**Hand-over after visit: wooden workbench with one drawer and open storage below**

The customer runs three home and garden shops. Buyers want a solid bench for hobby joinery that can also stand in a living space, with the look of an old country workbench. Expect 60 a year, made to order.

**Room and handling**
- Wall space is 2.4 m and window sills are at 950 mm. It must pass upright through a 900 mm clear doorway.
- The top is at least 1.8 m by 600 mm, and at least 700 mm high.
- Four people carry it: 120 kg at most.
- The front and left end face the room. Work is clamped at the right end, where the top should stand 100 mm clear of the frame.

**Use**
- Top: 120 kg spread, sagging 5 mm at most. An 80 kg person may sit anywhere on the front edge.
- Planing pushes of 400 N along it and 150 N across it: the top moves 3 mm at most, and the bench doesn't slide.
- Storage: 30 kg in all. Three sorts of things are kept apart, each in a space of at least 500 x 350 mm and 200 mm deep. Leave 150 mm of hand room above it everywhere, and 350 mm over at least half its length.
- Drawer: 4 kg of hand tools, opening at least 250 mm with 40 N or less. A 150 N jerk mustn't pull it out, but the owner must be able to remove it.

**Surroundings**
- Heated rooms or unheated workshops, through all seasons, without splitting. Owners want to renew the finish themselves.

**Price**
- About €1,400 in the shop, so timber and bought parts should stay under €300.

**Maker**
- A small joinery with saws, planer, spindle moulder, lathe, CNC router, drilling and gluing benches and a finishing room. Suppliers cover timber, sheet goods, fittings, steelwork, glass and upholstery.

The designer's answer:

**1. Set the outline and the design loads**

The top is 2100 x 720 mm and 820 mm high, which suits standing work and stays under the sills. I design above the brief's loads: 1500 N spread on the top, 1000 N for a person sitting, 500 N along, 200 N across, 400 N in the storage, 50 N in the drawer and a 200 N jerk on it.

**2. Choose a timber that four people can lift**

The bench needs about 0.2 m³ of wood. In beech, at 700 kg/m³, that is 140 kg, over the limit, and it costs more. Pine at 500 kg/m³ gives about 100 kg. Apart from the bought dowels, beech goes only where parts rub or hold a loaded screw: runners, catch, turn button and drawer back.

**3. Make the top thick enough to need no frame beneath it**

Three planks of 240 x 45 mm span 1795 mm between the end beams. With pine at 10 000 MPa, 1500 N spread sags it 5 x 1500 x 1795³ / (384 x 10 000 x 720 x 45³/12) = 2.1 mm. A 28 mm top would save timber, but sags 6.7 mm at the brief's own 120 kg.

A sitter's 1000 N at mid-span, on the front plank alone, gives 1000 x 1795/4 / (240 x 45²/6) = 5.5 MPa, half the 18 x 0.8/1.3 = 11 MPa that C18 pine is designed for. The front legs and their rubber pads stand flush with the front edge, so a sitter can't tip the bench forwards. At the right end the top reaches 220 mm past these pads, but the sitter's 220 N·m there is far below the bench's own 1020 N x 800 mm = 816 N·m. Glue and three 12 x 60 mm dowels a seam make the planks share loads.

**4. Let 720 mm of pine swell**

At about 1.1% across the grain, the top moves 8 mm in a year. It is therefore fast only near its centre line. Three coach screws hold it to each beam, the outer two in 12 mm holes. These give 2 mm of play each way, and the wood there moves 240 x 1.1% = 2.6 mm from wettest to driest, so the top must be fitted near its mean moisture. The batten under the overhang and the drawer's kickers have slots for all but their middle screws. An M10 tie rod keeps the overhanging plank ends together; its nuts are only nipped up. Cut as long as the top is wide, it could slide up to 8 mm proud of one edge once the wood has shrunk and left its nuts loose, and scratch whoever sits there. The rod is therefore 690 mm long, with its nuts in recesses 28 mm deep, and ends 15 mm inside each edge. The driest top is 4 mm narrower a side and lets the rod slide 4 mm off centre, which still leaves 15 - 4 - 4 = 7 mm.

**5. Use the storage walls as the long stretchers**

Deep rails under the top are the usual brace. At 200 mm deep they would cut the opening above the front wall from 420 to 220 mm. The trough's own walls, 25 mm thick and 240 and 268 mm high, do the job lower down.

Each leg sits 10 mm deep in its wall, and two coach screws draw it in from inside the trough, where they can be tightened again. Planing puts 500/4 x 820 mm = 103 N·m on a leg. Its edges are eased by 4 mm, so 6 mm of shoulder bears: 103 000 / (6 x 240²/6) = 1.8 MPa. C18 pine is designed for only 2.2 x 0.9/1.3 = 1.5 MPa across the grain, so before release the legs' edges must be left square in the housings, which isn't drawn yet: 10 mm of shoulder then bears 1.1 MPa.

**6. Close each end with a beam and a floor rail**

Tenons would need a mortise and a shouldered end at each of eight joints. A housing is one router cut, and the leg stays a plain sawn length. Beams are 95 x 160 mm and rails 65 x 87 mm, both 720 mm long and housed 10 mm for the legs. Two screws, set on a diagonal, close each joint. There is no glue, because the grain crosses.

All these screws are driven from the right, so no heads show on the left beam and rail. Front legs are 90 x 100 mm. The rear ones are 90 x 150 mm, each 3.4 times as stiff against a push from the front.

The beams are bored 120 mm deep from below, so an 80 mm coach screw reaches 38 mm into the plank.

**7. Divide the trough in three**

Two housed dividers leave three spaces of 606 x 405 mm, 240 mm deep at the front, and keep the walls from bowing in. Three floor boards of 150 x 25 mm run the full length, with 2.5 mm gaps for swelling. Each end rests on 37 mm of floor rail.

**8. Hang the drawer from the top and the left legs**

Steel slides would open further, but the brief needs only 250 mm and an old look. Waxed beech runners do that, and the owner can wax them again. Their lips guide the box with 1.5 mm of play a side.

The box is 650 mm long and opens 305 mm, so half of it stays on the runners. If it tips, its sides meet the kickers after 2.5 mm.

**9. Stop the drawer without locking it in**

A beech button hangs behind the drawer's back and overlaps a catch under the top by 9 mm. Its long tail keeps it upright without a spring. A 200 N jerk acts 31.5 mm above the pivot, and the tail bears 80 mm below it, so the screw sees 200 x (1 + 31.5/80) = 279 N. It has 19 mm of beech to hold in. Held aside from below, the button lets the drawer out. The drawer's back is 10 mm lower than its sides, which clears the catch.

**Making 60 a year**

- Legs, bearers, trough ends, middle floor board, apron, hangers, cleat, drawer rail, stops, catch and button: sawn from planed stock and drilled in jigs. Dividers and caps are only sawn.
- Planks, beams, floor rails, walls, outer floor boards, runners, batten and kickers: sawn, then routed and drilled. Leg housings run through; inside corners keep a cutter radius.
- Drawer: front rebated 12 mm for the sides, grooves 6 mm deep for a 6 mm plywood bottom.
- Finish: oil, which the owner can renew. Glue faces, the drawer's sides, back and bottom, and its left hanger, cleat, runners, kickers, stops, catch and button stay bare; sliding faces are waxed.
- Bought: pressed steel cup pull, tie rod, nuts, dowels, screws, washers, nails and rubber pads, in stock sizes but for the rod, which is cut shorter than the top is wide.

**Putting it together**

1. Set the dividers between the trough walls and nail them. Add caps, ends and floor boards.
2. Draw the four legs into the walls with the coach screws.
3. Screw a bearer to each floor rail. Fit rails and beams to the legs, then rubber pads under legs and rails.
4. Fit the left hanger, runner and closing stop. Build the right hanger with its cleat, runner and stop.
5. Dowel and glue the planks and fit the tie rod. From below, add batten, kickers, catch and right hanger.
6. Lower the top on and screw it through the beams.
7. Glue and nail on the drawer rail.
8. Build the drawer, slide it in, and screw on the button from behind.
9. Screw on the rear apron.

**Check against the brief**

- Room: met. 2100 mm long, 788 mm deep over pull and apron, 820 mm high.
- Top size and height: met, 2100 x 720 mm at 820 mm.
- Mass: met, 104 kg.
- Clamping end: met, 115 mm beyond the beam. A batten lies under part of it, leaving 47 mm of plain underside at the edge.
- Sag: met by calculation, 1.6 mm at 120 kg. With the weight of the top and of the drawer hung from it, and 80% creep, it is (1.6 + 0.5) x 1.8 = 3.8 mm.
- Sitting: met by calculation, as in decision 3.
- Movement: to be tested. I estimate 1 mm for 500 N along and 1.5 mm for 200 N across. The test must include a dried bench, whose legs have shrunk up to 1 mm in the walls' housings.
- Sliding: to be tested. An empty bench needs friction of 400/1020 = 0.39. Wood on a smooth wooden floor may give only 0.25, which holds 0.25 x 1020 = 255 N, so rubber pads, 3 mm thick, are glued under the legs and floor rails, and the test is to be made on them.
- Storage load: to be tested at 30 kg.
- Storage spaces: met. The tightest width is 390 mm, between coach screw heads.
- Hand room: met, 171 mm at the worst place, under the drawer's hangers above the rear wall. Over nearly three quarters of the length between the legs it is at least 359 mm, the least being under the screw heads of the drawer's cleat.
- Drawer opening: met, 305 mm.
- Drawer pull: to be tested. I estimate 20 N waxed and 34 N dry, with 5 kg inside.
- Jerk and removal: removal met; the jerk is to be tested.
- Seasons: to be tested; decision 4 provides for them.
- Renewable finish: met, oil and wax.
- Price: not costed. Pine, stock sections, housed joints and plain legs serve it, but timber with its waste and all bought parts must be priced against the €300 before release.

Trade-offs that I accept:

- The left storage space is reached through a 199 mm gap under the drawer, so tall things go in the other two.
- The front legs' housings in beams and rails are open at the front, so screws share the work there.
- The tie rod's washers bed in as the top swells, and its nuts need tightening after a dry season, with the rod centred.
- The trough ends and apron are screwed into end grain, so neither counts as a brace. The dividers' nails are in end grain too, and hold the walls only weakly against bowing out.
- Screw heads show on the right end and on both trough ends, and nail heads on the drawer rail and the trough's front wall.

design.py (build123d, millimetres) builds the pieces and their assembly, and ends with product, the parts list, where each made piece names the folder of its shop programs.

FILE: design.py
"""Rustic pine workbench with a drawer and a divided trough. x runs along the bench, y from its front edge back, z up."""
import math
from collections import defaultdict

from build123d import *


# Top: three planks, dowelled and glued edge to edge, which swell as one from the centre line
LENGTH, DEPTH, HEIGHT = 2100, 720, 820
PLANK_T, PLANK_W, CENTRE = 45, DEPTH / 3, DEPTH / 2
PLANK_Y = [k * PLANK_W for k in range(3)]
UNDER = HEIGHT - PLANK_T
CORNER_R, EDGE_R, SEAM_R = 30, 3, 1
DOWEL_D, DOWEL_L, DOWEL_X = 12, 60, (150, 775, 1400)
DOWEL_HOLE = (DOWEL_D + 0.1, DOWEL_L + 2)
DOWEL_AT = [[(x, y, UNDER + PLANK_T / 2) for x in DOWEL_X] for y in PLANK_Y[1:]]
TIE_AT, TIE_RECESS_D = (2025, CENTRE, UNDER + PLANK_T / 2), 35  # a sunk nut and washer in the edge of the overhang
TIE_D, TIE_L, TIE_HOLE_D, TIE_RECESS_DEPTH = 10, 690, 12, 28  # its rod keeps the free ends of the planks together, and stays inside the driest top
TIE_WASHER, TIE_NUT = (10.5, 30, 2.5), (16, 8.4)  # ISO 7093 and ISO 4032, M10
BATTEN, BATTEN_GAP = (65, DEPTH, 18), 3

# End frames; sizes in brackets are along x, y and z
LAP, LAP_FIT = 10, 0.2  # each leg is housed in its beam, rail and trough wall, whose shoulders take the racking
BEAM = (85 + LAP, DEPTH, 160)
PAD = (50, 100, 3)  # rubber, under the middle of each leg and rail
FRONT_LEG, REAR_LEG = (90, 100, UNDER - PAD[2]), (90, 150, UNDER - PAD[2])
LEG_X, REAR_LEG_Y = (BEAM[0] - LAP, 1810), 535
RAIL_TOP = 90
RAIL = (55 + LAP, DEPTH, RAIL_TOP - PAD[2])  # the right rail is like the left
MORTISE, MORTISE_Y, MORTISE_Z = (20, 45, 14), (200, DEPTH - 200), 38
MORTISE_R = 3.5  # round corners
PEG_HOLE_D, PEG_HOLE_DEPTH, PEG_HOLE_X, PEG_HOLE_Z = 10, 25, LAP + 22, (82, 122)  # in the front end of the right beam
EASE, BOARD_EASE = 4, 1.5  # planed edge radius of the frame timber, and of boards
LAP_SPANS = [(0, FRONT_LEG[1] + LAP_FIT / 2), (REAR_LEG_Y - LAP_FIT / 2, REAR_LEG[1] + LAP_FIT)]
BEAM_LAPS, RAIL_LAPS = [[[((x, y, 0), (LAP, width, size[2])) for y, width in LAP_SPANS] for x in (size[0] - LAP, 0)] for size in (BEAM, RAIL)]
BEAM_AT = [(x, 0, UNDER - BEAM[2]) for x in (0, LEG_X[1] + FRONT_LEG[0] - LAP)]
FRONT_LEG_AT = [(x, 0, PAD[2]) for x in LEG_X]
REAR_LEG_AT = [(x, REAR_LEG_Y, PAD[2]) for x in LEG_X]
RAIL_AT = [(BEAM[0] - RAIL[0], 0, PAD[2]), (BEAM_AT[1][0], 0, PAD[2])]
PAD_AT = [(x + (size[0] - PAD[0]) / 2, y + (size[1] - PAD[1]) / 2, 0)
          for size, places in ((FRONT_LEG, FRONT_LEG_AT), (REAR_LEG, REAR_LEG_AT), (RAIL, RAIL_AT)) for x, y, _ in places]
OUTER_X = BEAM_AT[1][0] + BEAM[0]
BATTEN_AT = (OUTER_X + BATTEN_GAP, 0, UNDER - BATTEN[2])
MIDDLE = OUTER_X / 2

# Trough
BOARD_T, FIT, ROOM = 25, 0.6, 1  # play of a board in its groove or housing, and room at its ends
BEARER = (27, 390, BOARD_T)  # carries the trough's end
TROUGH_X, TROUGH_Y, TROUGH_Z = RAIL_AT[0][0] + BEARER[0] + ROOM, FRONT_LEG[1] - LAP, RAIL_TOP + BOARD_T
TROUGH_L, TROUGH_W = 2 * (MIDDLE - TROUGH_X), REAR_LEG_Y + LAP - TROUGH_Y
FRONT_WALL, REAR_WALL = (TROUGH_L, BOARD_T, 240), (TROUGH_L, BOARD_T, 268)
LOWER_END, UPPER_END = (18, TROUGH_W, 178), (18, TROUGH_W, 90)
FLOOR_GAP = 2.5  # room to swell
FLOOR_BOARD = (TROUGH_L, (TROUGH_W - 2 * FLOOR_GAP) / 3, BOARD_T)  # three boards
LEG_MID = [x + FRONT_LEG[0] / 2 for x in LEG_X]
NOTCH = (FRONT_LEG[0] + 2 * ROOM, 2 * (LAP + ROOM), BOARD_T)  # round each leg, centred on the floor's edge
WALL_LAPS = [[((x - TROUGH_X - LAP_FIT / 2, y, 0), (FRONT_LEG[0] + LAP_FIT, LAP, size[2])) for x in LEG_X]
             for y, size in ((0, FRONT_WALL), (BOARD_T - LAP, REAR_WALL))]
HOUSING_DEPTH, HOUSING_R = 8, 5.5  # stopped housings for the dividers
CAP = (BOARD_T, TROUGH_W - 2 * BOARD_T - ROOM, 28)
DIVIDER = (BOARD_T, TROUGH_W - 2 * (BOARD_T - HOUSING_DEPTH), FRONT_WALL[2] - CAP[2])
HOUSING = (BOARD_T + FIT, HOUSING_DEPTH, 2 * (DIVIDER[2] + HOUSING_R))  # centred on the wall's lower edge
HOUSING_X = [(TROUGH_L + BOARD_T) * k / 3 - BOARD_T / 2 for k in (1, 2)]  # three equal compartments
HOLLOWS = [(685, 180, 20), (775, 180, 35), (865, 180, 25), (965, 185, 35), (1140, 175, 35)]  # x, z, diameter
HOLLOW_DEPTH, HOLLOW_R = 6, 4
FRONT_WALL_AT, REAR_WALL_AT = [(TROUGH_X, y, TROUGH_Z) for y in (TROUGH_Y, TROUGH_Y + TROUGH_W - BOARD_T)]
END_X = (TROUGH_X - LOWER_END[0], TROUGH_X + TROUGH_L)
LOWER_END_AT = [(x, TROUGH_Y, TROUGH_Z) for x in END_X]
UPPER_END_AT = [(x, TROUGH_Y, TROUGH_Z + LOWER_END[2]) for x in END_X]
BEARER_AT = [(x, REAR_LEG_Y - BEARER[1], RAIL_TOP) for x in (RAIL_AT[0][0], END_X[1] + ROOM)]
FLOOR_AT = [(TROUGH_X, TROUGH_Y + k * (FLOOR_BOARD[1] + FLOOR_GAP), RAIL_TOP) for k in range(3)]
DIVIDER_AT = [(TROUGH_X + x - BOARD_T / 2, TROUGH_Y + BOARD_T - HOUSING_DEPTH, TROUGH_Z) for x in HOUSING_X]
CAP_AT = [(x, TROUGH_Y + BOARD_T + ROOM / 2, z + DIVIDER[2]) for x, _, z in DIVIDER_AT]

# Drawer: its front closes flush with the rail below it
DRAWER_W, DRAWER_H, DRAWER_Z, PLAY = 358, 140, 620, 1.5
DRAWER_L, STROKE = 650, 305  # at the catch half of the drawer is still on the runners, so that it hardly tips
FRONT_T, SIDE_T, REBATE = 20, 16, 12  # rebated corners
GROOVE_DEPTH, GROOVE_Z, BOTTOM_T = 6, 10, 6
BACK_T, BACK_INSET, BACK_DROP = 25, 30, 10  # the back is housed in the sides, and lets air out over its top
LIP_W, LIP_H, RUNNER_T = 13, 15, 18  # the runner's lip is the side guide
# The turn button hangs loose behind the drawer, and its long tail keeps it upright. Held aside from below, it lets the drawer out.
BUTTON_W, BUTTON_T, BUTTON_ARM, BUTTON_TAIL = 30, 15, 36, 80
BUTTON_GAP, BUTTON_PLAY = 6, 0.5  # under the top, and on each face
BUTTON = (BUTTON_W, BUTTON_T, BUTTON_TAIL + BUTTON_ARM)
BUTTON_SWING = math.degrees(math.atan2(BUTTON_TAIL, BUTTON_W / 2) + math.asin((BUTTON_ARM + BUTTON_GAP) / math.hypot(BUTTON_TAIL, BUTTON_W / 2)))
BAY_X = LEG_X[0] + FRONT_LEG[0]
DRAWER_X = BAY_X + LIP_W + PLAY
DRAWER_MID = DRAWER_X + DRAWER_W / 2
DRAWER_FRONT = (DRAWER_W, FRONT_T, DRAWER_H)
DRAWER_SIDE = (SIDE_T, DRAWER_L - FRONT_T + REBATE, DRAWER_H)
BACK_Y = DRAWER_L - FRONT_T - BACK_INSET - BACK_T
DRAWER_BACK = (DRAWER_W - 2 * (SIDE_T - GROOVE_DEPTH), BACK_T, DRAWER_H - GROOVE_Z - BOTTOM_T - BACK_DROP)
DRAWER_BOTTOM = (DRAWER_BACK[0] - 2 * ROOM, BACK_Y + BACK_T + GROOVE_DEPTH - ROOM, BOTTOM_T)
FRONT_REBATES = [((x, FRONT_T - REBATE, 0), (SIDE_T, REBATE, DRAWER_H)) for x in (0, DRAWER_W - SIDE_T)]
FRONT_GROOVE = ((0, FRONT_T - GROOVE_DEPTH, GROOVE_Z), (DRAWER_W, GROOVE_DEPTH, BOTTOM_T + FIT))
SIDE_GROOVE = [((x, 0, GROOVE_Z), (GROOVE_DEPTH, DRAWER_SIDE[1], BOTTOM_T + FIT)) for x in (SIDE_T - GROOVE_DEPTH, 0)]
SIDE_HOUSING = [((x, BACK_Y + REBATE - FIT, 0), (GROOVE_DEPTH, BACK_T + FIT, DRAWER_H)) for x in (SIDE_T - GROOVE_DEPTH, 0)]
FRONT_AT = (DRAWER_X, -FRONT_T, DRAWER_Z)
SIDE_AT = [(x, -REBATE, DRAWER_Z) for x in (DRAWER_X, DRAWER_X + DRAWER_W - SIDE_T)]
BACK_AT = (DRAWER_MID - DRAWER_BACK[0] / 2, BACK_Y, DRAWER_Z + GROOVE_Z + BOTTOM_T)
BOTTOM_AT = (DRAWER_MID - DRAWER_BOTTOM[0] / 2, ROOM - GROOVE_DEPTH, DRAWER_Z + GROOVE_Z)
PIVOT = (DRAWER_MID, BACK_Y + BACK_T + BUTTON_PLAY, UNDER - BUTTON_GAP - BUTTON_ARM)
BUTTON_AT = (DRAWER_MID - BUTTON_W / 2, PIVOT[1], PIVOT[2] - BUTTON_TAIL)

# Cup pull, a stock fitting of pressed steel
CUP_R, CUP_H, CUP_SINK = 38, 26, 1  # the dome is an ellipse, centred just behind the flange
FLANGE_R, EAR_R, EAR_CIRCLE, EAR_ANGLE, PULL_Z = 42, 6, 45, 6.5, 45
PULL_WALL, PULL_FILLET = 1.2, 3
EARS = [(EAR_CIRCLE * math.cos(a), EAR_CIRCLE * math.sin(a)) for a in map(math.radians, (EAR_ANGLE, 90, 180 - EAR_ANGLE))]
PULL_AT = (DRAWER_MID, -FRONT_T, DRAWER_Z + PULL_Z)

# Drawer housing
APRON = (620, 22, 230)  # reaches just past the right hanger
DRAWER_RAIL_Z, HANGER_X = 554, 2 * DRAWER_MID - BAY_X
DRAWER_RAIL = (HANGER_X + BOARD_T - BAY_X, FRONT_T, 58)
RIGHT_HANGER = (BOARD_T, DEPTH, UNDER - DRAWER_RAIL_Z)
LEFT_HANGER = (BOARD_T, DEPTH, DRAWER_Z - RUNNER_T - DRAWER_RAIL_Z)
RUNNER = (40, 700, RUNNER_T + LIP_H)
RUNNER_REBATE = [((x, 0, RUNNER_T), (RUNNER[0] - LIP_W, RUNNER[1], LIP_H)) for x in (LIP_W, 0)]
CLEAT = (75, 500, BOARD_T)
KICKER, KICKER_SETBACK = (40, 570, 12.5), 60  # keeps the open drawer level
KICKER_RAMP = 30  # leads the drawer in under the left one; the right one lies the other way round
STOP = (RUNNER[0] - LIP_W, 70, 26)
CATCH = (100, BUTTON_W, BUTTON_T)  # meets the turn button
APRON_AT = (0, DEPTH, UNDER - APRON[2])
DRAWER_RAIL_AT = (BAY_X, -FRONT_T, DRAWER_RAIL_Z)
HANGER_AT = [(x, 0, DRAWER_RAIL_Z) for x in (BAY_X, HANGER_X)]
RUNNER_AT = [(x, 0, DRAWER_Z - RUNNER_T) for x in (BAY_X, HANGER_X - RUNNER[0])]
CLEAT_AT = (HANGER_X + BOARD_T, CENTRE - CLEAT[1] / 2, UNDER - CLEAT[2])
KICKER_AT = [(BAY_X + PLAY, KICKER_SETBACK, UNDER - KICKER[2]), (HANGER_X - PLAY - KICKER[0], 0, UNDER - KICKER[2])]
STOP_AT = [(x, DRAWER_L - FRONT_T, DRAWER_Z) for x in (BAY_X + LIP_W, HANGER_X - RUNNER[0])]
CATCH_AT = (DRAWER_MID - CATCH[0] / 2, PIVOT[1] - STROKE - CATCH[1], UNDER - CATCH[2])

# Screws and nails. Where a piece has no pilot for one, it is drilled at assembly, through the piece that is being fixed.
LEFT, RIGHT, FRONT, REAR, BELOW, ABOVE = (-1, 0, 0), (1, 0, 0), (0, -1, 0), (0, 1, 0), (0, 0, -1), (0, 0, 1)
CLEARANCE = {3: 3.5, 3.5: 4, 4: 4.5, 5: 5.5, 6: 6.5, 8: 9}
PILOT = {1.8: 1.4, 2.5: 2, 2.8: 2.3, 3: 2, 3.5: 2.5, 4: 2.8, 5: 3.5, 8: 5.5}
TIP_ROOM = 1
COACH_D, COACH_HEAD, COACH_WASHER = 8, (13, 5.5), (8.4, 24, 2)  # DIN 571 and ISO 7093
WIDE_HOLE_D, SLOT_W, SLOT_TRAVEL = 12, 6, 6  # let the wood swell past its screws
PLACES = defaultdict(list)


class Fixings:
    """Like screws, nails or washers: the side that they are driven from, where their heads sit on the bench, and how deep these are sunk."""

    def __init__(self, kind, d, length, side, heads, sunk=0):
        name = f"{kind} {d}x{length}"
        self.d, self.length, self.heads = d, length, heads
        self.places = [Plane(head, z_dir=side).location for head in heads]
        self.copies = [f"{name}-{len(PLACES[name]) + k + 1}" for k in range(len(heads))]
        self.steps = [{"put": self.copies, "from": side, "travel": sunk + length + 5}]
        PLACES[name] += self.places


def coach_screws(length, side, seats, sunk=0):
    """Coach screws, each on a large washer."""
    washers = Fixings("Washer", COACH_D, COACH_WASHER[1], side, seats, sunk)
    screws = Fixings("Coach screw", COACH_D, length, side, [Vector(seat) + Vector(side) * COACH_WASHER[2] for seat in seats], sunk)
    screws.washers, screws.steps = washers, washers.steps + screws.steps
    return screws


def spaced(middle, pitch, count=2):
    return [middle + pitch * (k - (count - 1) / 2) for k in range(count)]


# Top fixings, all from below: the middle screw of each row is fast, the others stand in wide holes or slots
BORE_D, BORE_DEPTH = 28, 120  # in the beams, for the washer and a socket
TOP_SCREW_X, BATTEN_SCREW_X = (LEG_X[0] / 2, OUTER_X - LEG_X[0] / 2), BATTEN_AT[0] + BATTEN[0] / 4
TOP_SCREW_Y, BATTEN_SCREW_Y = spaced(CENTRE, PLANK_W, 3), spaced(CENTRE, 150, 5)
TOP_SCREWS = coach_screws(80, BELOW, [(x, y, BEAM_AT[0][2] + BORE_DEPTH) for x in TOP_SCREW_X for y in TOP_SCREW_Y], BORE_DEPTH)
BATTEN_SCREWS = Fixings("Screw", 5, 50, BELOW, [(BATTEN_SCREW_X, y, BATTEN_AT[2]) for y in BATTEN_SCREW_Y])

# Frame fixings: two screws on a slant in each housing, at least 6.8 d from the ends; driven from the right, they leave the seen faces plain
REAR_MID = REAR_LEG_Y + REAR_LEG[1] / 2
BEAM_SCREW_YZ = list(zip([56, 76, *spaced(REAR_MID, 80)], 2 * (645, 715)))
RAIL_SCREW_YZ = list(zip([44, 80, *spaced(REAR_MID, 80)], 2 * (44, 70)))
BEARER_SCREW_Y = spaced(REAR_LEG_Y - BEARER[1] / 2, 200)
BEAM_SCREWS = [Fixings("Screw", 8, 160, RIGHT, [(x, y, z) for y, z in BEAM_SCREW_YZ]) for x in (BAY_X, OUTER_X)]
RAIL_SCREWS = [Fixings("Screw", 6, length, RIGHT, [(x, y, z) for y, z in RAIL_SCREW_YZ]) for x, length in ((BAY_X, 140), (RAIL_AT[1][0] + RAIL[0], 110))]
BEARER_SCREWS = [Fixings("Screw", 4, 50, ABOVE, [(x + BEARER[0] / 2, y, TROUGH_Z) for y in BEARER_SCREW_Y]) for x, _, _ in BEARER_AT]

# Trough fixings: coach screws from inside draw the legs into the walls' housings, and can be tightened again
TROUGH_MID, END_SCREW_INSET = TROUGH_Y + TROUGH_W / 2, 15
WALL_Y, END_SCREW_Y = spaced(TROUGH_MID, TROUGH_W - BOARD_T), spaced(TROUGH_MID, TROUGH_W - 2 * END_SCREW_INSET)
WALL_SCREW_XZ = [(x, z) for x in LEG_MID for z in spaced(TROUGH_Z + FRONT_WALL[2] / 2, 120)]
FLOOR_SCREW_X, DIVIDER_NAIL_Z, END_SCREW_Z = spaced(MIDDLE, 380, 5), (45, 175), (30, 145, 194, 224)
FRONT_WALL_SCREWS = coach_screws(80, REAR, [(x, TROUGH_Y + BOARD_T, z) for x, z in WALL_SCREW_XZ])
REAR_WALL_SCREWS = coach_screws(80, FRONT, [(x, REAR_WALL_AT[1], z) for x, z in WALL_SCREW_XZ])
FLOOR_SCREWS = Fixings("Screw", 4, 50, BELOW, [(x, y, RAIL_TOP) for y in WALL_Y for x in FLOOR_SCREW_X]
                       + [(TROUGH_X + x, y + FLOOR_BOARD[1] / 2, z) for x in HOUSING_X for _, y, z in FLOOR_AT])
DIVIDER_NAILS = [Fixings("Lost-head nail", 2.5, 60, side, [(TROUGH_X + x, y, TROUGH_Z + z) for x in HOUSING_X for z in DIVIDER_NAIL_Z])
                 for side, y in ((FRONT, TROUGH_Y), (REAR, TROUGH_Y + TROUGH_W))]
END_SCREWS = [Fixings("Screw", 4, 50, side, [(x, y, TROUGH_Z + z) for y in END_SCREW_Y for z in END_SCREW_Z])
              for side, x in ((LEFT, END_X[0]), (RIGHT, END_X[1] + LOWER_END[0]))]

# Housing fixings
HANGER_MID = [x + BOARD_T / 2 for x, _, _ in HANGER_AT]
HANGER_SCREW_Y, HANGER_SCREW_Z = (70, REAR_MID), DRAWER_RAIL_Z + LEFT_HANGER[2] / 2
APRON_SCREW_XZ = [(x, z) for x in (TOP_SCREW_X[0], HANGER_MID[1]) for z in (640, 710)] + [(HANGER_MID[0], HANGER_SCREW_Z)]
RUNNER_SCREW_Y = spaced(FRONT_LEG[1] / 2, 40) + spaced(REAR_MID, 40)
CLEAT_TOP_SCREW_Y, CLEAT_SCREW_Y, KICKER_SCREW_Y = spaced(CENTRE, 210, 3), spaced(CENTRE, 120, 4), spaced(KICKER[1] / 2, 220, 3)
CATCH_SCREW_X, STOP_SCREW_Y = spaced(DRAWER_MID, 40), spaced(STOP[1] / 2, 24)
RAIL_NAIL_XZ = [(HANGER_MID[0], 22), (HANGER_MID[0], 40), (HANGER_MID[1], 36)]
HANGER_SCREWS = Fixings("Screw", 5, 60, RIGHT, [(BAY_X + BOARD_T, y, HANGER_SCREW_Z) for y in HANGER_SCREW_Y])
APRON_SCREWS = Fixings("Screw", 5, 60, REAR, [(x, DEPTH + APRON[1], z) for x, z in APRON_SCREW_XZ])
RUNNER_SCREWS = [Fixings("Screw", 4, 60, side, [(x, y, DRAWER_Z - RUNNER_T / 2) for y in RUNNER_SCREW_Y])
                 for side, x in ((RIGHT, BAY_X + RUNNER[0]), (LEFT, RUNNER_AT[1][0]))]
CLEAT_SIDE_SCREWS = Fixings("Screw", 4, 60, LEFT, [(HANGER_X, y, UNDER - CLEAT[2] / 2) for y in CLEAT_SCREW_Y])
CLEAT_TOP_SCREWS = coach_screws(60, BELOW, [(CLEAT_AT[0] + CLEAT[0] / 2, y, CLEAT_AT[2]) for y in CLEAT_TOP_SCREW_Y])
KICKER_SCREWS = [Fixings("Screw", 5, 50, BELOW, [(x + KICKER[0] / 2, y + s, z) for s in KICKER_SCREW_Y]) for x, y, z in KICKER_AT]
CATCH_SCREWS = Fixings("Screw", 4, 40, BELOW, [(x, CATCH_AT[1] + CATCH[1] / 2, CATCH_AT[2]) for x in CATCH_SCREW_X])
STOP_SCREWS = [Fixings("Screw", 4, 40, ABOVE, [(x + STOP[0] / 2, y + s, z + STOP[2]) for s in STOP_SCREW_Y]) for x, y, z in STOP_AT]
RAIL_NAILS = Fixings("Nail", 2.8, 65, FRONT, [(x, -FRONT_T, DRAWER_RAIL_Z + z) for x, z in RAIL_NAIL_XZ])

# Drawer fixings
DRAWER_NAIL_YZ = [(y, DRAWER_Z + z) for y in (-REBATE / 2, BACK_Y + BACK_T / 2) for z in (35, 75, 115)]
BOTTOM_SCREW_X = spaced(DRAWER_MID, 160)
DRAWER_NAILS = [Fixings("Lost-head nail", 1.8, 35, side, [(x, y, z) for y, z in DRAWER_NAIL_YZ])
                for side, x in ((LEFT, DRAWER_X), (RIGHT, DRAWER_X + DRAWER_W))]
BOTTOM_SCREWS = Fixings("Screw", 3.5, 20, BELOW, [(x, BACK_Y + BACK_T / 2, BOTTOM_AT[2]) for x in BOTTOM_SCREW_X])

PULL_SCREWS = Fixings("Round-head screw", 3, 16, FRONT, [(DRAWER_MID + x, -FRONT_T - PULL_WALL, PULL_AT[2] + z) for x, z in EARS])
PIVOT_SCREW = Fixings("Round-head screw", 5, 35, REAR, [(DRAWER_MID, PIVOT[1] + BUTTON_T + BUTTON_PLAY, PIVOT[2])])


def grain(size):
    return (Axis.X, Axis.Y, Axis.Z)[size.index(max(size))]


def timber(size, ease=0):
    """A planed length with one corner at the origin and its long edges eased."""
    stock = Box(*size, align=Align.MIN)
    if ease:
        fillet(stock.edges().filter_by(grain(size)), ease)


def on_piece(at, fixings):
    """The places of the heads, seen from the piece whose origin stands at `at`."""
    return Locations(*[Pos(at).inverse() * place for place in fixings.places])


def countersunk_holes(at, *sets):
    for screws in sets:
        with on_piece(at, screws):
            CounterSinkHole(CLEARANCE[screws.d] / 2, screws.d, screws.length, 90)

def pilot_holes(at, *sets):
    for fixings in sets:
        with on_piece(at, fixings):
            Cylinder(PILOT[fixings.d] / 2, fixings.length + TIP_ROOM, align=(Align.CENTER, Align.CENTER, Align.MAX), mode=Mode.SUBTRACT)


def coach_holes(at, screws):
    """A close hole on the top's centre line, and wide ones elsewhere."""
    for place in screws.places:
        with Locations(Pos(at).inverse() * place):
            Hole((CLEARANCE[COACH_D] if place.position.Y == CENTRE else WIDE_HOLE_D) / 2, screws.length)


def slot_places(at, screws):
    """All but the middle screw of a row, seen from the piece."""
    return [Vector(head) - at for k, head in enumerate(screws.heads) if k != len(screws.heads) // 2]


def trenches(*cuts):
    """Grooves, housings and rebates, each given by its corner and its size."""
    for corner, size in cuts:
        with Locations(corner):
            Box(*size, align=Align.MIN, mode=Mode.SUBTRACT)


def board(size, at=None, ease=0, through=(), pilots=()):
    """A sawn piece, countersunk for the screws that pass through it and piloted for those that it holds."""
    with BuildPart() as piece:
        timber(size, ease)
        countersunk_holes(at, *through)
        pilot_holes(at, *pilots)
    return piece.part


def slotted_strip(size, at, screws):
    """A strip that lies across the grain of the top, with countersunk slots in its underside."""
    with BuildPart() as strip:
        add(board(size, at, BOARD_EASE, [screws]))
        for width, depth, taper in ((SLOT_W, size[2], 0), (2 * screws.d, screws.d - SLOT_W / 2, 45)):
            with BuildSketch(), Locations(*slot_places(at, screws)):
                SlotCenterToCenter(SLOT_TRAVEL, width, rotation=90)
            extrude(amount=depth, taper=taper, mode=Mode.SUBTRACT)
    return strip.part


def plank(k):
    """The k-th plank from the front: its third of the top."""
    at = (0, PLANK_Y[k], UNDER)
    with BuildPart() as piece:
        with BuildSketch(), Locations((0, -PLANK_Y[k])):
            outline = Rectangle(LENGTH, DEPTH, align=Align.MIN)
            fillet(outline.vertices().group_by(Axis.X)[-1], CORNER_R)
        extrude(amount=PLANK_T)
        lower, _, upper = piece.edges().group_by(Axis.Z)
        fillet(lower + upper, EDGE_R)
        add(board((LENGTH, PLANK_W, PLANK_T), ease=SEAM_R), mode=Mode.INTERSECT)
        pilot_holes(at, TOP_SCREWS, CLEAT_TOP_SCREWS, BATTEN_SCREWS, *KICKER_SCREWS, CATCH_SCREWS)
        with Locations(*[Vector(p) - at for seam in DOWEL_AT for p in seam]):
            Cylinder(DOWEL_HOLE[0] / 2, DOWEL_HOLE[1], rotation=(90, 0, 0), mode=Mode.SUBTRACT)
        with Locations(*[Plane(Vector(TIE_AT) - at, z_dir=side).offset(CENTRE) for side in (FRONT, REAR)]):
            CounterBoreHole(TIE_HOLE_D / 2, TIE_RECESS_D / 2, TIE_RECESS_DEPTH, DEPTH)
    return piece.part


def make_front_plank():
    return plank(0)


def make_middle_plank():
    return plank(1)


def make_rear_plank():
    return plank(2)


def make_batten():
    return slotted_strip(BATTEN, BATTEN_AT, BATTEN_SCREWS)


def make_front_left_leg():
    return board(FRONT_LEG, FRONT_LEG_AT[0], EASE, [BEAM_SCREWS[0], RAIL_SCREWS[0]], [FRONT_WALL_SCREWS])


def make_rear_left_leg():
    return board(REAR_LEG, REAR_LEG_AT[0], EASE, [BEAM_SCREWS[0], RAIL_SCREWS[0]], [REAR_WALL_SCREWS])


def make_front_right_leg():
    return board(FRONT_LEG, FRONT_LEG_AT[1], EASE, pilots=[FRONT_WALL_SCREWS])


def make_rear_right_leg():
    return board(REAR_LEG, REAR_LEG_AT[1], EASE, pilots=[REAR_WALL_SCREWS])


def end_beam(k, through=()):
    """A beam, housed for its legs and bored from below for the top's screws."""
    with BuildPart() as beam:
        add(board(BEAM, BEAM_AT[k], EASE, through))
        trenches(*BEAM_LAPS[k])
        coach_holes(BEAM_AT[k], TOP_SCREWS)
        with on_piece(BEAM_AT[k], TOP_SCREWS.washers):
            Cylinder(BORE_D / 2, BORE_DEPTH, align=(Align.CENTER, Align.CENTER, Align.MIN), mode=Mode.SUBTRACT)
    return beam.part


def make_left_beam():
    return end_beam(0)


def make_right_beam():
    with BuildPart() as beam:
        add(end_beam(1, through=[BEAM_SCREWS[1]]))
        with Locations(Plane.XZ), Locations(*[(PEG_HOLE_X, z) for z in PEG_HOLE_Z]):
            Hole(PEG_HOLE_D / 2, PEG_HOLE_DEPTH)
    return beam.part


def floor_rail(k, through=()):
    """A rail, housed for its legs, with two blind mortises in its outer face."""
    with BuildPart() as rail:
        add(board(RAIL, RAIL_AT[k], EASE, through))
        trenches(*RAIL_LAPS[k])
        with BuildSketch(Plane.YZ.offset(k * RAIL[0])):
            with Locations(*[(y, MORTISE_Z) for y in MORTISE_Y]):
                RectangleRounded(*MORTISE[1:], MORTISE_R)
        extrude(amount=MORTISE[0], both=True, mode=Mode.SUBTRACT)
    return rail.part


def make_left_rail():
    return floor_rail(0)


def make_right_rail():
    return floor_rail(1, through=[RAIL_SCREWS[1]])


def make_bearer():
    return board(BEARER, BEARER_AT[0], BOARD_EASE, through=[BEARER_SCREWS[0]])


def trough_wall(size, at, screws, laps, inside):
    """A long wall, housed for the dividers in its face at y = `inside`, and for the legs in the other."""
    with BuildPart() as wall:
        timber(size, BOARD_EASE)
        trenches(*laps)
        coach_holes(at, screws)
        pilot_holes(at, *DIVIDER_NAILS)
        with BuildSketch(Plane.XZ.offset(-inside)):
            with Locations(*[(x, 0) for x in HOUSING_X]):
                RectangleRounded(HOUSING[0], HOUSING[2], HOUSING_R)
        extrude(amount=HOUSING_DEPTH, both=True, mode=Mode.SUBTRACT)
    return wall.part


def make_front_wall():
    with BuildPart() as wall:
        add(trough_wall(FRONT_WALL, FRONT_WALL_AT, FRONT_WALL_SCREWS, WALL_LAPS[0], BOARD_T))
        with BuildSketch(Plane.XZ):
            for x, z, d in HOLLOWS:
                with Locations((x, z)):
                    Circle(d / 2)
        extrude(amount=-HOLLOW_DEPTH, mode=Mode.SUBTRACT)
        fillet(wall.edges(Select.LAST).filter_by(GeomType.CIRCLE).group_by(Axis.Y)[-1], HOLLOW_R)
    return wall.part


def make_rear_wall():
    return trough_wall(REAR_WALL, REAR_WALL_AT, REAR_WALL_SCREWS, WALL_LAPS[1], 0)


def make_lower_end():
    return board(LOWER_END, LOWER_END_AT[0], BOARD_EASE, through=[END_SCREWS[0]])


def make_upper_end():
    return board(UPPER_END, UPPER_END_AT[0], BOARD_EASE, through=[END_SCREWS[0]])


def make_divider():
    return board(DIVIDER, ease=BOARD_EASE)


def make_divider_cap():
    return board(CAP, ease=BOARD_EASE)


def make_outer_floor_board():
    with BuildPart() as floor:
        add(board(FLOOR_BOARD, FLOOR_AT[0], BOARD_EASE, through=[FLOOR_SCREWS]))
        with BuildSketch(), Locations(*[(x - TROUGH_X, 0) for x in LEG_MID]):
            RectangleRounded(*NOTCH[:2], HOUSING_R)
        extrude(amount=NOTCH[2], mode=Mode.SUBTRACT)
    return floor.part


def make_middle_floor_board():
    return board(FLOOR_BOARD, FLOOR_AT[1], BOARD_EASE, through=[FLOOR_SCREWS])


def make_apron():
    return board(APRON, APRON_AT, BOARD_EASE, through=[APRON_SCREWS])


def make_left_hanger():
    return board(LEFT_HANGER, HANGER_AT[0], BOARD_EASE, [HANGER_SCREWS])


def make_right_hanger():
    return board(RIGHT_HANGER, HANGER_AT[1], BOARD_EASE, [CLEAT_SIDE_SCREWS])


def make_cleat():
    with BuildPart() as cleat:
        timber(CLEAT)
        coach_holes(CLEAT_AT, CLEAT_TOP_SCREWS)
    return cleat.part


def runner(k):
    """The left (0) or right (1) runner, rebated for the drawer's side."""
    with BuildPart() as strip:
        add(board(RUNNER, RUNNER_AT[k], through=[RUNNER_SCREWS[k]], pilots=[STOP_SCREWS[k]]))
        trenches(RUNNER_REBATE[k])
    return strip.part


def make_left_runner():
    return runner(0)


def make_right_runner():
    return runner(1)


def make_kicker():
    with BuildPart() as kicker:
        add(slotted_strip(KICKER, KICKER_AT[0], KICKER_SCREWS[0]))
        split(bisect_by=Plane.XY.offset(KICKER[2]).rotated((-KICKER_RAMP, 0, 0)))
    return kicker.part


def make_closing_stop():
    return board(STOP, STOP_AT[0], through=[STOP_SCREWS[0]])


def make_catch():
    return board(CATCH, CATCH_AT, through=[CATCH_SCREWS])


def make_drawer_rail():
    return board(DRAWER_RAIL, DRAWER_RAIL_AT, BOARD_EASE, pilots=[RAIL_NAILS])


def make_drawer_front():
    with BuildPart() as front:
        add(board(DRAWER_FRONT, FRONT_AT, BOARD_EASE, pilots=[PULL_SCREWS]))
        trenches(*FRONT_REBATES, FRONT_GROOVE)
    return front.part


def drawer_side(k):
    """The left (0) or right (1) side, housed for the back and grooved for the bottom."""
    with BuildPart() as side:
        add(board(DRAWER_SIDE, SIDE_AT[k], BOARD_EASE, pilots=[DRAWER_NAILS[k]]))
        trenches(SIDE_HOUSING[k], SIDE_GROOVE[k])
    return side.part


def make_left_drawer_side():
    return drawer_side(0)


def make_right_drawer_side():
    return drawer_side(1)


def make_drawer_back():
    return board(DRAWER_BACK, BACK_AT, BOARD_EASE, pilots=[BOTTOM_SCREWS, PIVOT_SCREW])


def make_drawer_bottom():
    return board(DRAWER_BOTTOM, BOTTOM_AT, through=[BOTTOM_SCREWS])


def make_turn_button():
    with BuildPart() as button:
        timber(BUTTON)
        with on_piece(BUTTON_AT, PIVOT_SCREW):
            Hole(CLEARANCE[PIVOT_SCREW.d] / 2)
    return button.part


def dome(inset, foot_r):
    """The outside or the hollow of the cup, on a base that reaches under its flange."""
    with BuildPart() as solid:
        with BuildSketch(Plane.YZ) as half:
            with Locations((0, -CUP_SINK)):
                Ellipse(CUP_R - inset, CUP_H + CUP_SINK - inset)
            Rectangle(CUP_R, CUP_H + 1, align=(Align.MAX, Align.MIN), mode=Mode.INTERSECT)
            with Locations((0, PULL_WALL - inset)):
                Rectangle(2 * FLANGE_R, 2 * PULL_WALL, align=Align.MAX)
            fillet(half.vertices().sort_by_distance((-CUP_R, PULL_WALL, 0))[0], foot_r)
        revolve(axis=Axis.Z)
    return solid.part


def make_cup_pull():
    """Half a dome on a flange with three ears; its back lies on z = 0 and its mouth faces -y."""
    with BuildPart() as pull:
        with BuildSketch() as flange:
            Circle(FLANGE_R)
            with Locations(*EARS):
                Circle(EAR_R)
            fillet(flange.vertices().filter_by(lambda v: abs(Vector(v).length - FLANGE_R) < 0.01), PULL_FILLET)
        extrude(amount=CUP_H + 1)
        add(dome(0, PULL_FILLET - PULL_WALL), mode=Mode.INTERSECT)
        add(dome(PULL_WALL, PULL_FILLET), mode=Mode.SUBTRACT)
        split(bisect_by=Plane.XZ, keep=Keep.BOTTOM)
        with Locations(*EARS):
            Hole(CLEARANCE[PULL_SCREWS.d] / 2)
    return pull.part


def make_rubber_pad():
    return board(PAD)


def make_dowel():
    with BuildPart() as dowel:
        Cylinder(DOWEL_D / 2, DOWEL_L)
        chamfer(dowel.edges().filter_by(GeomType.CIRCLE), 1.5)
    return dowel.part


def turned(profile):
    with BuildPart() as piece:
        with BuildSketch(Plane.XZ):
            Polygon(*profile, align=None)
        revolve(axis=Axis.Z)
    return piece.part


def shank(d, length):
    return [(0, 0), (0, -length), (0.04 * d, -length), (d / 2, 1.2 * d - length)]


def make_screw(d, length):
    return turned([*shank(d, length), (d / 2, -d / 2), (d, 0)])

def make_round_head_screw(d, length):
    with BuildPart() as screw:
        Cylinder(d, 0.7 * d, align=(Align.CENTER, Align.CENTER, Align.MIN))
        fillet(screw.edges().sort_by(Axis.Z)[-1], 0.6 * d)
        with Locations((0, 0, 0.7 * d)):
            Box(d / 4, 2 * d, 0.7 * d, mode=Mode.SUBTRACT)
        add(turned([*shank(d, length), (d / 2, 0)]))
    return screw.part


def make_coach_screw(length):
    with BuildPart() as screw:
        with BuildSketch():
            RegularPolygon(COACH_HEAD[0] / 2, 6, major_radius=False)
        extrude(amount=COACH_HEAD[1])
        add(turned([*shank(COACH_D, length), (COACH_D / 2, 0)]))
    return screw.part


def make_nail(d, length, head, rim, neck, top=0):
    return turned([(0, top), (0, top - length), (d / 2, top - length + 1.6 * d), (d / 2, top - rim - neck), (head / 2, top - rim), (head / 2, top)])


def make_washer(bore, d, thickness):
    return turned([(bore / 2, 0), (d / 2, 0), (d / 2, thickness), (bore / 2, thickness)])


def make_tie_rod():
    return turned([(0, 0), (0, -TIE_L), (TIE_D / 2, -TIE_L), (TIE_D / 2, 0)])

def make_tie_nut():
    with BuildPart() as nut:
        with BuildSketch():
            RegularPolygon(TIE_NUT[0] / 2, 6, major_radius=False)
            Circle(TIE_D / 2, mode=Mode.SUBTRACT)
        extrude(amount=TIE_NUT[1])
    return nut.part


if __name__ == "__main__":
    bearer, divider, cap, lower_end, upper_end = make_bearer(), make_divider(), make_divider_cap(), make_lower_end(), make_upper_end()
    floor_board, kicker, stop, dowel = make_outer_floor_board(), make_kicker(), make_closing_stop(), make_dowel()
    tie_washer, tie_nut, pad = make_washer(*TIE_WASHER), make_tie_nut(), make_rubber_pad()
    SCREW_SIZES = [(8, 160), (6, 140), (6, 110), (5, 60), (5, 50), (4, 60), (4, 50), (4, 40), (3.5, 20)]
    bought = {f"Screw {d}x{length}": make_screw(d, length) for d, length in SCREW_SIZES}
    bought |= {f"Coach screw 8x{length}": make_coach_screw(length) for length in (80, 60)}
    bought |= {f"Round-head screw {s.d}x{s.length}": make_round_head_screw(s.d, s.length) for s in (PULL_SCREWS, PIVOT_SCREW)}
    bought["Washer 8x24"] = make_washer(*COACH_WASHER)
    bought["Nail 2.8x65"] = make_nail(2.8, 65, 6.5, 0.84, 0.42, top=1.26)
    bought["Lost-head nail 2.5x60"] = make_nail(2.5, 60, 3.6, 1.25, 1.5)
    bought["Lost-head nail 1.8x35"] = make_nail(1.8, 35, 2.6, 0.9, 1.08)

    def driven(name):
        return [place * bought[name] for place in PLACES[name]]

    tie_seats = [Plane(TIE_AT, z_dir=side).offset(CENTRE - TIE_RECESS_DEPTH) for side in (FRONT, REAR)]
    assembly = Compound(children=[
        Pos(FRONT_LEG_AT[0]) * make_front_left_leg(),  # Front left leg-1
        Pos(REAR_LEG_AT[0]) * make_rear_left_leg(),  # Rear left leg-1
        Pos(FRONT_LEG_AT[1]) * make_front_right_leg(),  # Front right leg-1
        Pos(REAR_LEG_AT[1]) * make_rear_right_leg(),  # Rear right leg-1
        Pos(BEAM_AT[0]) * make_left_beam(),  # Left beam-1
        Pos(BEAM_AT[1]) * make_right_beam(),  # Right beam-1
        Pos(RAIL_AT[0]) * make_left_rail(),  # Left rail-1
        Pos(RAIL_AT[1]) * make_right_rail(),  # Right rail-1
        *[Pos(at) * bearer for at in BEARER_AT],  # Bearer
        *[Pos(at) * pad for at in PAD_AT],  # Rubber pad
        Pos(0, PLANK_Y[0], UNDER) * make_front_plank(),  # Front plank-1
        Pos(0, PLANK_Y[1], UNDER) * make_middle_plank(),  # Middle plank-1
        Pos(0, PLANK_Y[2], UNDER) * make_rear_plank(),  # Rear plank-1
        *[Pos(at) * Rot(90, 0, 0) * dowel for seam in DOWEL_AT for at in seam],  # Dowel
        Plane(TIE_AT, z_dir=FRONT).offset(TIE_L / 2).location * make_tie_rod(),  # Tie rod-1
        *[seat.location * tie_washer for seat in tie_seats],  # Tie washer
        *[seat.offset(TIE_WASHER[2]).location * tie_nut for seat in tie_seats],  # Tie nut
        Pos(BATTEN_AT) * make_batten(),  # Batten-1
        Pos(FRONT_WALL_AT) * make_front_wall(),  # Front wall-1
        Pos(REAR_WALL_AT) * make_rear_wall(),  # Rear wall-1
        *[Pos(at) * lower_end for at in LOWER_END_AT],  # Lower end
        *[Pos(at) * upper_end for at in UPPER_END_AT],  # Upper end
        *[Pos(at) * divider for at in DIVIDER_AT],  # Divider
        *[Pos(at) * cap for at in CAP_AT],  # Divider cap
        Pos(FLOOR_AT[0]) * floor_board,  # Outer floor board-1
        Pos(FLOOR_AT[1]) * make_middle_floor_board(),  # Middle floor board-1
        Pos(FLOOR_AT[2]) * Pos(FLOOR_BOARD[:2]) * Rot(0, 0, 180) * floor_board,  # Outer floor board-2
        Pos(APRON_AT) * make_apron(),  # Apron-1
        Pos(HANGER_AT[0]) * make_left_hanger(),  # Left hanger-1
        Pos(HANGER_AT[1]) * make_right_hanger(),  # Right hanger-1
        Pos(CLEAT_AT) * make_cleat(),  # Cleat-1
        Pos(RUNNER_AT[0]) * make_left_runner(),  # Left runner-1
        Pos(RUNNER_AT[1]) * make_right_runner(),  # Right runner-1
        Pos(KICKER_AT[0]) * kicker,  # Kicker-1
        Pos(KICKER_AT[1]) * Pos(KICKER[:2]) * Rot(0, 0, 180) * kicker,  # Kicker-2
        *[Pos(at) * stop for at in STOP_AT],  # Closing stop
        Pos(CATCH_AT) * make_catch(),  # Catch-1
        Pos(DRAWER_RAIL_AT) * make_drawer_rail(),  # Drawer rail-1
        Pos(FRONT_AT) * make_drawer_front(),  # Drawer front-1
        Pos(SIDE_AT[0]) * make_left_drawer_side(),  # Left drawer side-1
        Pos(SIDE_AT[1]) * make_right_drawer_side(),  # Right drawer side-1
        Pos(BACK_AT) * make_drawer_back(),  # Drawer back-1
        Pos(BOTTOM_AT) * make_drawer_bottom(),  # Drawer bottom-1
        Pos(BUTTON_AT) * make_turn_button(),  # Turn button-1
        Pos(PULL_AT) * Rot(90, 0, 0) * make_cup_pull(),  # Cup pull-1
        *driven("Coach screw 8x80"),  # Coach screw 8x80
        *driven("Coach screw 8x60"),  # Coach screw 8x60
        *driven("Washer 8x24"),  # Washer 8x24
        *driven("Screw 8x160"),  # Screw 8x160
        *driven("Screw 6x140"),  # Screw 6x140
        *driven("Screw 6x110"),  # Screw 6x110
        *driven("Screw 5x60"),  # Screw 5x60
        *driven("Screw 5x50"),  # Screw 5x50
        *driven("Screw 4x60"),  # Screw 4x60
        *driven("Screw 4x50"),  # Screw 4x50
        *driven("Screw 4x40"),  # Screw 4x40
        *driven("Screw 3.5x20"),  # Screw 3.5x20
        *driven("Round-head screw 5x35"),  # Round-head screw 5x35
        *driven("Round-head screw 3x16"),  # Round-head screw 3x16
        *driven("Nail 2.8x65"),  # Nail 2.8x65
        *driven("Lost-head nail 2.5x60"),  # Lost-head nail 2.5x60
        *driven("Lost-head nail 1.8x35"),  # Lost-head nail 1.8x35
    ])

    def made(material, finish, *names):
        return {name: {"folder": name.lower().replace(" ", "_"), "material": material, "finish": finish} for name in names}

    def nail(name, grams):
        return {"bought": f"nail {name}, steel", "material": "mild steel wire", "finish": "bright steel", "grams": grams}

    def wood_screw(name, d, length, plain, grams, finish="zinc steel"):
        thread = {"male": True, "d": d, "pitch": -0.45 * d, "from": [0, 0, -plain], "to": [0, 0, -length]}
        return {"bought": f"{name} {d} x {length}, steel", "material": "mild steel", "finish": finish, "grams": grams, "threads": [thread]}

    def washer(name, grams):
        return {"bought": f"large or penny washer ISO7093 {name}, zinc steel", "material": "mild steel", "finish": "zinc steel", "grams": grams}

    def put(side, travel, *copies):
        return {"put": copies, "from": side, "travel": travel}

    def steps(*sets):
        return [step for fixings in sets for step in fixings.steps]

    DOWELS = [[f"Dowel-{len(DOWEL_X) * seam + k + 1}" for k in range(len(DOWEL_X))] for seam in (0, 1)]
    FEET = ("Front left leg-1", "Front right leg-1", "Rear left leg-1", "Rear right leg-1", "Left rail-1", "Right rail-1")  # as in PAD_AT
    PADS = [f"Rubber pad-{k + 1}" for k in range(len(PAD_AT))]
    RUST = "#6f4632 paint"
    PLANKS = ("Front plank-1", "Middle plank-1", "Rear plank-1")
    DRAWER_SIDES = ("Left drawer side-1", "Right drawer side-1")
    product = {
        "name": "Rustic workbench with drawer and divided trough",
        "yearly": 60,
        "pieces": {
            **made("pine", "oak", "Front plank", "Middle plank", "Rear plank", "Batten", "Front wall", "Divider", "Divider cap",
                   "Outer floor board", "Middle floor board", "Drawer rail"),
            **made("pine", "walnut", "Front left leg", "Rear left leg", "Front right leg", "Rear right leg", "Left beam", "Right beam",
                   "Left rail", "Right rail", "Bearer", "Lower end", "Upper end", "Apron"),
            **made("pine", "ash", "Rear wall", "Right hanger"),
            **made("pine", "beech", "Drawer front"),
            **made("pine", "pine", "Left hanger", "Cleat", "Kicker", "Closing stop", "Left drawer side", "Right drawer side"),
            **made("beech", "beech", "Left runner", "Right runner", "Catch", "Turn button", "Drawer back"),
            **made("plywood", "plywood", "Drawer bottom"),
            "Cup pull": {"bought": "cup pull 100 x 50 x 26, three holes, pressed steel 1.2, rust brown", "material": "steel DC01",
                         "finish": RUST, "grams": 34},
            "Dowel": {"bought": "wood dowel 12 x 60, beech, plain", "material": "beech", "finish": "beech", "grams": 4.75},
            "Rubber pad": {"bought": "rubber pad 100 x 50 x 3, solid, non-marking", "material": "rubber", "finish": "rubber", "grams": 18},
            **{f"Screw {d}x{length}": {"bought": f"WOOD {d}x{length}", "finish": "blackened steel"} for d, length in SCREW_SIZES},
            "Coach screw 8x80": wood_screw("coach screw DIN 571", 8, 80, 16, 28),
            "Coach screw 8x60": wood_screw("coach screw DIN 571", 8, 60, 16, 23),
            "Round-head screw 5x35": wood_screw("round-head wood screw DIN 96", 5, 35, 14, 5),
            "Round-head screw 3x16": wood_screw("round-head wood screw DIN 96", 3, 16, 1, 1, RUST),
            "Washer 8x24": washer("M8, 24 x 2", 6.23),
            "Tie rod": {"bought": f"ROD M{TIE_D}x{TIE_L}"},
            "Tie washer": washer("M10, 30 x 2.5", 12.17),
            "Tie nut": {"bought": f"ISO4032 M{TIE_D}"},
            "Nail 2.8x65": nail("2.8 x 65, flat head 6.5", 3.2),
            "Lost-head nail 2.5x60": nail("2.5 x 60, lost head 3.6", 2.28),
            "Lost-head nail 1.8x35": nail("1.8 x 35, lost head 2.6", 0.69),
        },
        "bodies": {
            "frame": ["Front left leg-1"],
            "drawer": ["Drawer front-1", *DRAWER_SIDES, "Drawer back-1", "Drawer bottom-1", "Cup pull-1",
                       *[copy for fixings in (*DRAWER_NAILS, BOTTOM_SCREWS, PULL_SCREWS, PIVOT_SCREW) for copy in fixings.copies]],
            "button": ["Turn button-1"],
        },
        "joins": [
            *[[side, end, "glue"] for side in DRAWER_SIDES for end in ("Drawer front-1", "Drawer back-1")],
            *[[f"Divider cap-{k}", f"Divider-{k}", "glue"] for k in (1, 2)],
            ["Right runner-1", "Right hanger-1", "glue"], ["Cleat-1", "Right hanger-1", "glue"],  # along the grain, and screwed
            *[["Drawer rail-1", hanger, "glue"] for hanger in ("Left hanger-1", "Right hanger-1")],  # and nailed
            ["Closing stop-1", "Left runner-1", "glue"], ["Closing stop-2", "Right runner-1", "glue"],
            *[[*PLANKS[k:k + 2], "glue"] for k in (0, 1)],
            *[[pad_copy, foot, "glue"] for pad_copy, foot in zip(PADS, FEET)],
            *[[copy, plank_copy, "glue"] for k in (0, 1) for copy in DOWELS[k] for plank_copy in PLANKS[k:k + 2]],
        ],
        "joints": [
            {"name": "drawer", "type": "slide", "on": "frame", "moves": "drawer", "at": [DRAWER_MID, 0, DRAWER_Z], "axis": FRONT,
             "range": [0, STROKE]},
            {"name": "button", "type": "hinge", "on": "drawer", "moves": "button", "at": PIVOT, "axis": FRONT,
             "range": [-BUTTON_SWING, BUTTON_SWING], "holds_by": "hand"},
        ],
        "stops": [
            {"joint": "drawer", "at": 0, "between": ["Left drawer side-1", "Closing stop-1"]},
            {"joint": "drawer", "at": STROKE, "between": ["Turn button-1", "Catch-1"]},
            *[{"joint": "button", "at": way * BUTTON_SWING, "between": ["Turn button-1", "Rear plank-1"]} for way in (-1, 1)],
        ],
        "order": [
            {"put": ["Rear wall-1"]}, put(FRONT, 30, "Divider-1", "Divider-2"), put(FRONT, 30, "Front wall-1"), *steps(*DIVIDER_NAILS),
            put(ABOVE, 60, "Divider cap-1", "Divider cap-2"),
            put(LEFT, 30, "Lower end-1"), put(LEFT, 30, "Upper end-1"), put(RIGHT, 30, "Lower end-2"), put(RIGHT, 30, "Upper end-2"), *steps(*END_SCREWS),
            put(BELOW, 40, "Outer floor board-1", "Middle floor board-1", "Outer floor board-2"), *steps(FLOOR_SCREWS),
            put(FRONT, 30, "Front left leg-1", "Front right leg-1"), *steps(FRONT_WALL_SCREWS),
            put(REAR, 30, "Rear left leg-1", "Rear right leg-1"), *steps(REAR_WALL_SCREWS),
            {"group": "left foot", "steps": [{"put": ["Left rail-1"]}, put(ABOVE, 40, "Bearer-1"), *steps(BEARER_SCREWS[0])]},
            put(LEFT, 70, "@left foot"), put(LEFT, 70, "Left beam-1"), *steps(RAIL_SCREWS[0], BEAM_SCREWS[0]),
            {"group": "right foot", "steps": [{"put": ["Right rail-1"]}, put(ABOVE, 40, "Bearer-2"), *steps(BEARER_SCREWS[1])]},
            put(RIGHT, 70, "@right foot"), put(RIGHT, 70, "Right beam-1"), *steps(RAIL_SCREWS[1], BEAM_SCREWS[1]),
            put(BELOW, 30, *PADS),
            put(RIGHT, 40, "Left hanger-1"), *steps(HANGER_SCREWS), put(RIGHT, 60, "Left runner-1"), *steps(RUNNER_SCREWS[0]),
            put(ABOVE, 40, "Closing stop-1"), *steps(STOP_SCREWS[0]),
            {"group": "hanger", "steps": [
                {"put": ["Right hanger-1"]}, put(RIGHT, 40, "Cleat-1"), put(LEFT, 60, "Right runner-1"), *steps(CLEAT_SIDE_SCREWS, RUNNER_SCREWS[1]),
                put(ABOVE, 40, "Closing stop-2"), *steps(STOP_SCREWS[1])]},
            {"group": "top", "steps": [
                {"put": ["Middle plank-1"]}, put(FRONT, 40, *DOWELS[0]), put(REAR, 40, *DOWELS[1]),
                put(FRONT, 40, "Front plank-1"), put(REAR, 40, "Rear plank-1"), put(FRONT, DEPTH + 5, "Tie rod-1"),
                *[put(side, 30, f"Tie {name}-{k}") for k, side in ((1, FRONT), (2, REAR)) for name in ("washer", "nut")],
                put(BELOW, 30, "Batten-1", "Kicker-1", "Kicker-2", "Catch-1"), *steps(BATTEN_SCREWS, *KICKER_SCREWS, CATCH_SCREWS),
                put(BELOW, 30, "@hanger"), *steps(CLEAT_TOP_SCREWS)]},
            put(ABOVE, 240, "@top"), *steps(TOP_SCREWS),
            put(FRONT, 40, "Drawer rail-1"), *steps(RAIL_NAILS),
            {"group": "drawer box", "steps": [
                {"put": ["Drawer front-1", "Drawer back-1"]}, put(LEFT, 30, DRAWER_SIDES[0]), put(RIGHT, 30, DRAWER_SIDES[1]), *steps(*DRAWER_NAILS),
                put(REAR, DRAWER_L, "Drawer bottom-1"), *steps(BOTTOM_SCREWS), put(FRONT, 30, "Cup pull-1"), *steps(PULL_SCREWS)]},
            put(FRONT, DRAWER_L, "@drawer box"), put(REAR, 130, "Turn button-1"), *steps(PIVOT_SCREW),
            put(REAR, 40, "Apron-1"), *steps(APRON_SCREWS),
        ],
        "show": [
            {"move": {"drawer": STROKE}, "seconds": 2},
            {"move": {"button": 90}, "seconds": 0.8},
            {"move": {"button": 0}, "seconds": 0.8},
            {"move": {"drawer": 0}, "seconds": 2},
        ],
        "carries": [
            {"on": PLANKS, "newtons": 1500},
            {"on": ["Outer floor board-1", "Middle floor board-1", "Outer floor board-2"], "newtons": 400},
            {"on": ["Drawer bottom-1"], "newtons": 50},
        ],

        "spec": {
            "size": [LENGTH, CUP_H + FRONT_T + DEPTH + APRON[1], HEIGHT], "grams": 104000,
            "loads": [
                {"on": "Front plank-1", "newtons": 500, "way": RIGHT, "at": [0, PLANK_W / 2, HEIGHT]},  # planing along the bench
                {"on": "Front plank-1", "newtons": 200, "way": REAR, "at": [MIDDLE, 0, HEIGHT]},  # a push across it
                {"on": "Front plank-1", "newtons": 1000, "way": BELOW, "at": [MIDDLE, PLANK_W / 2, HEIGHT]},  # a person sitting on it
                {"joint": "drawer", "newtons": 200},
            ],
        },
    }
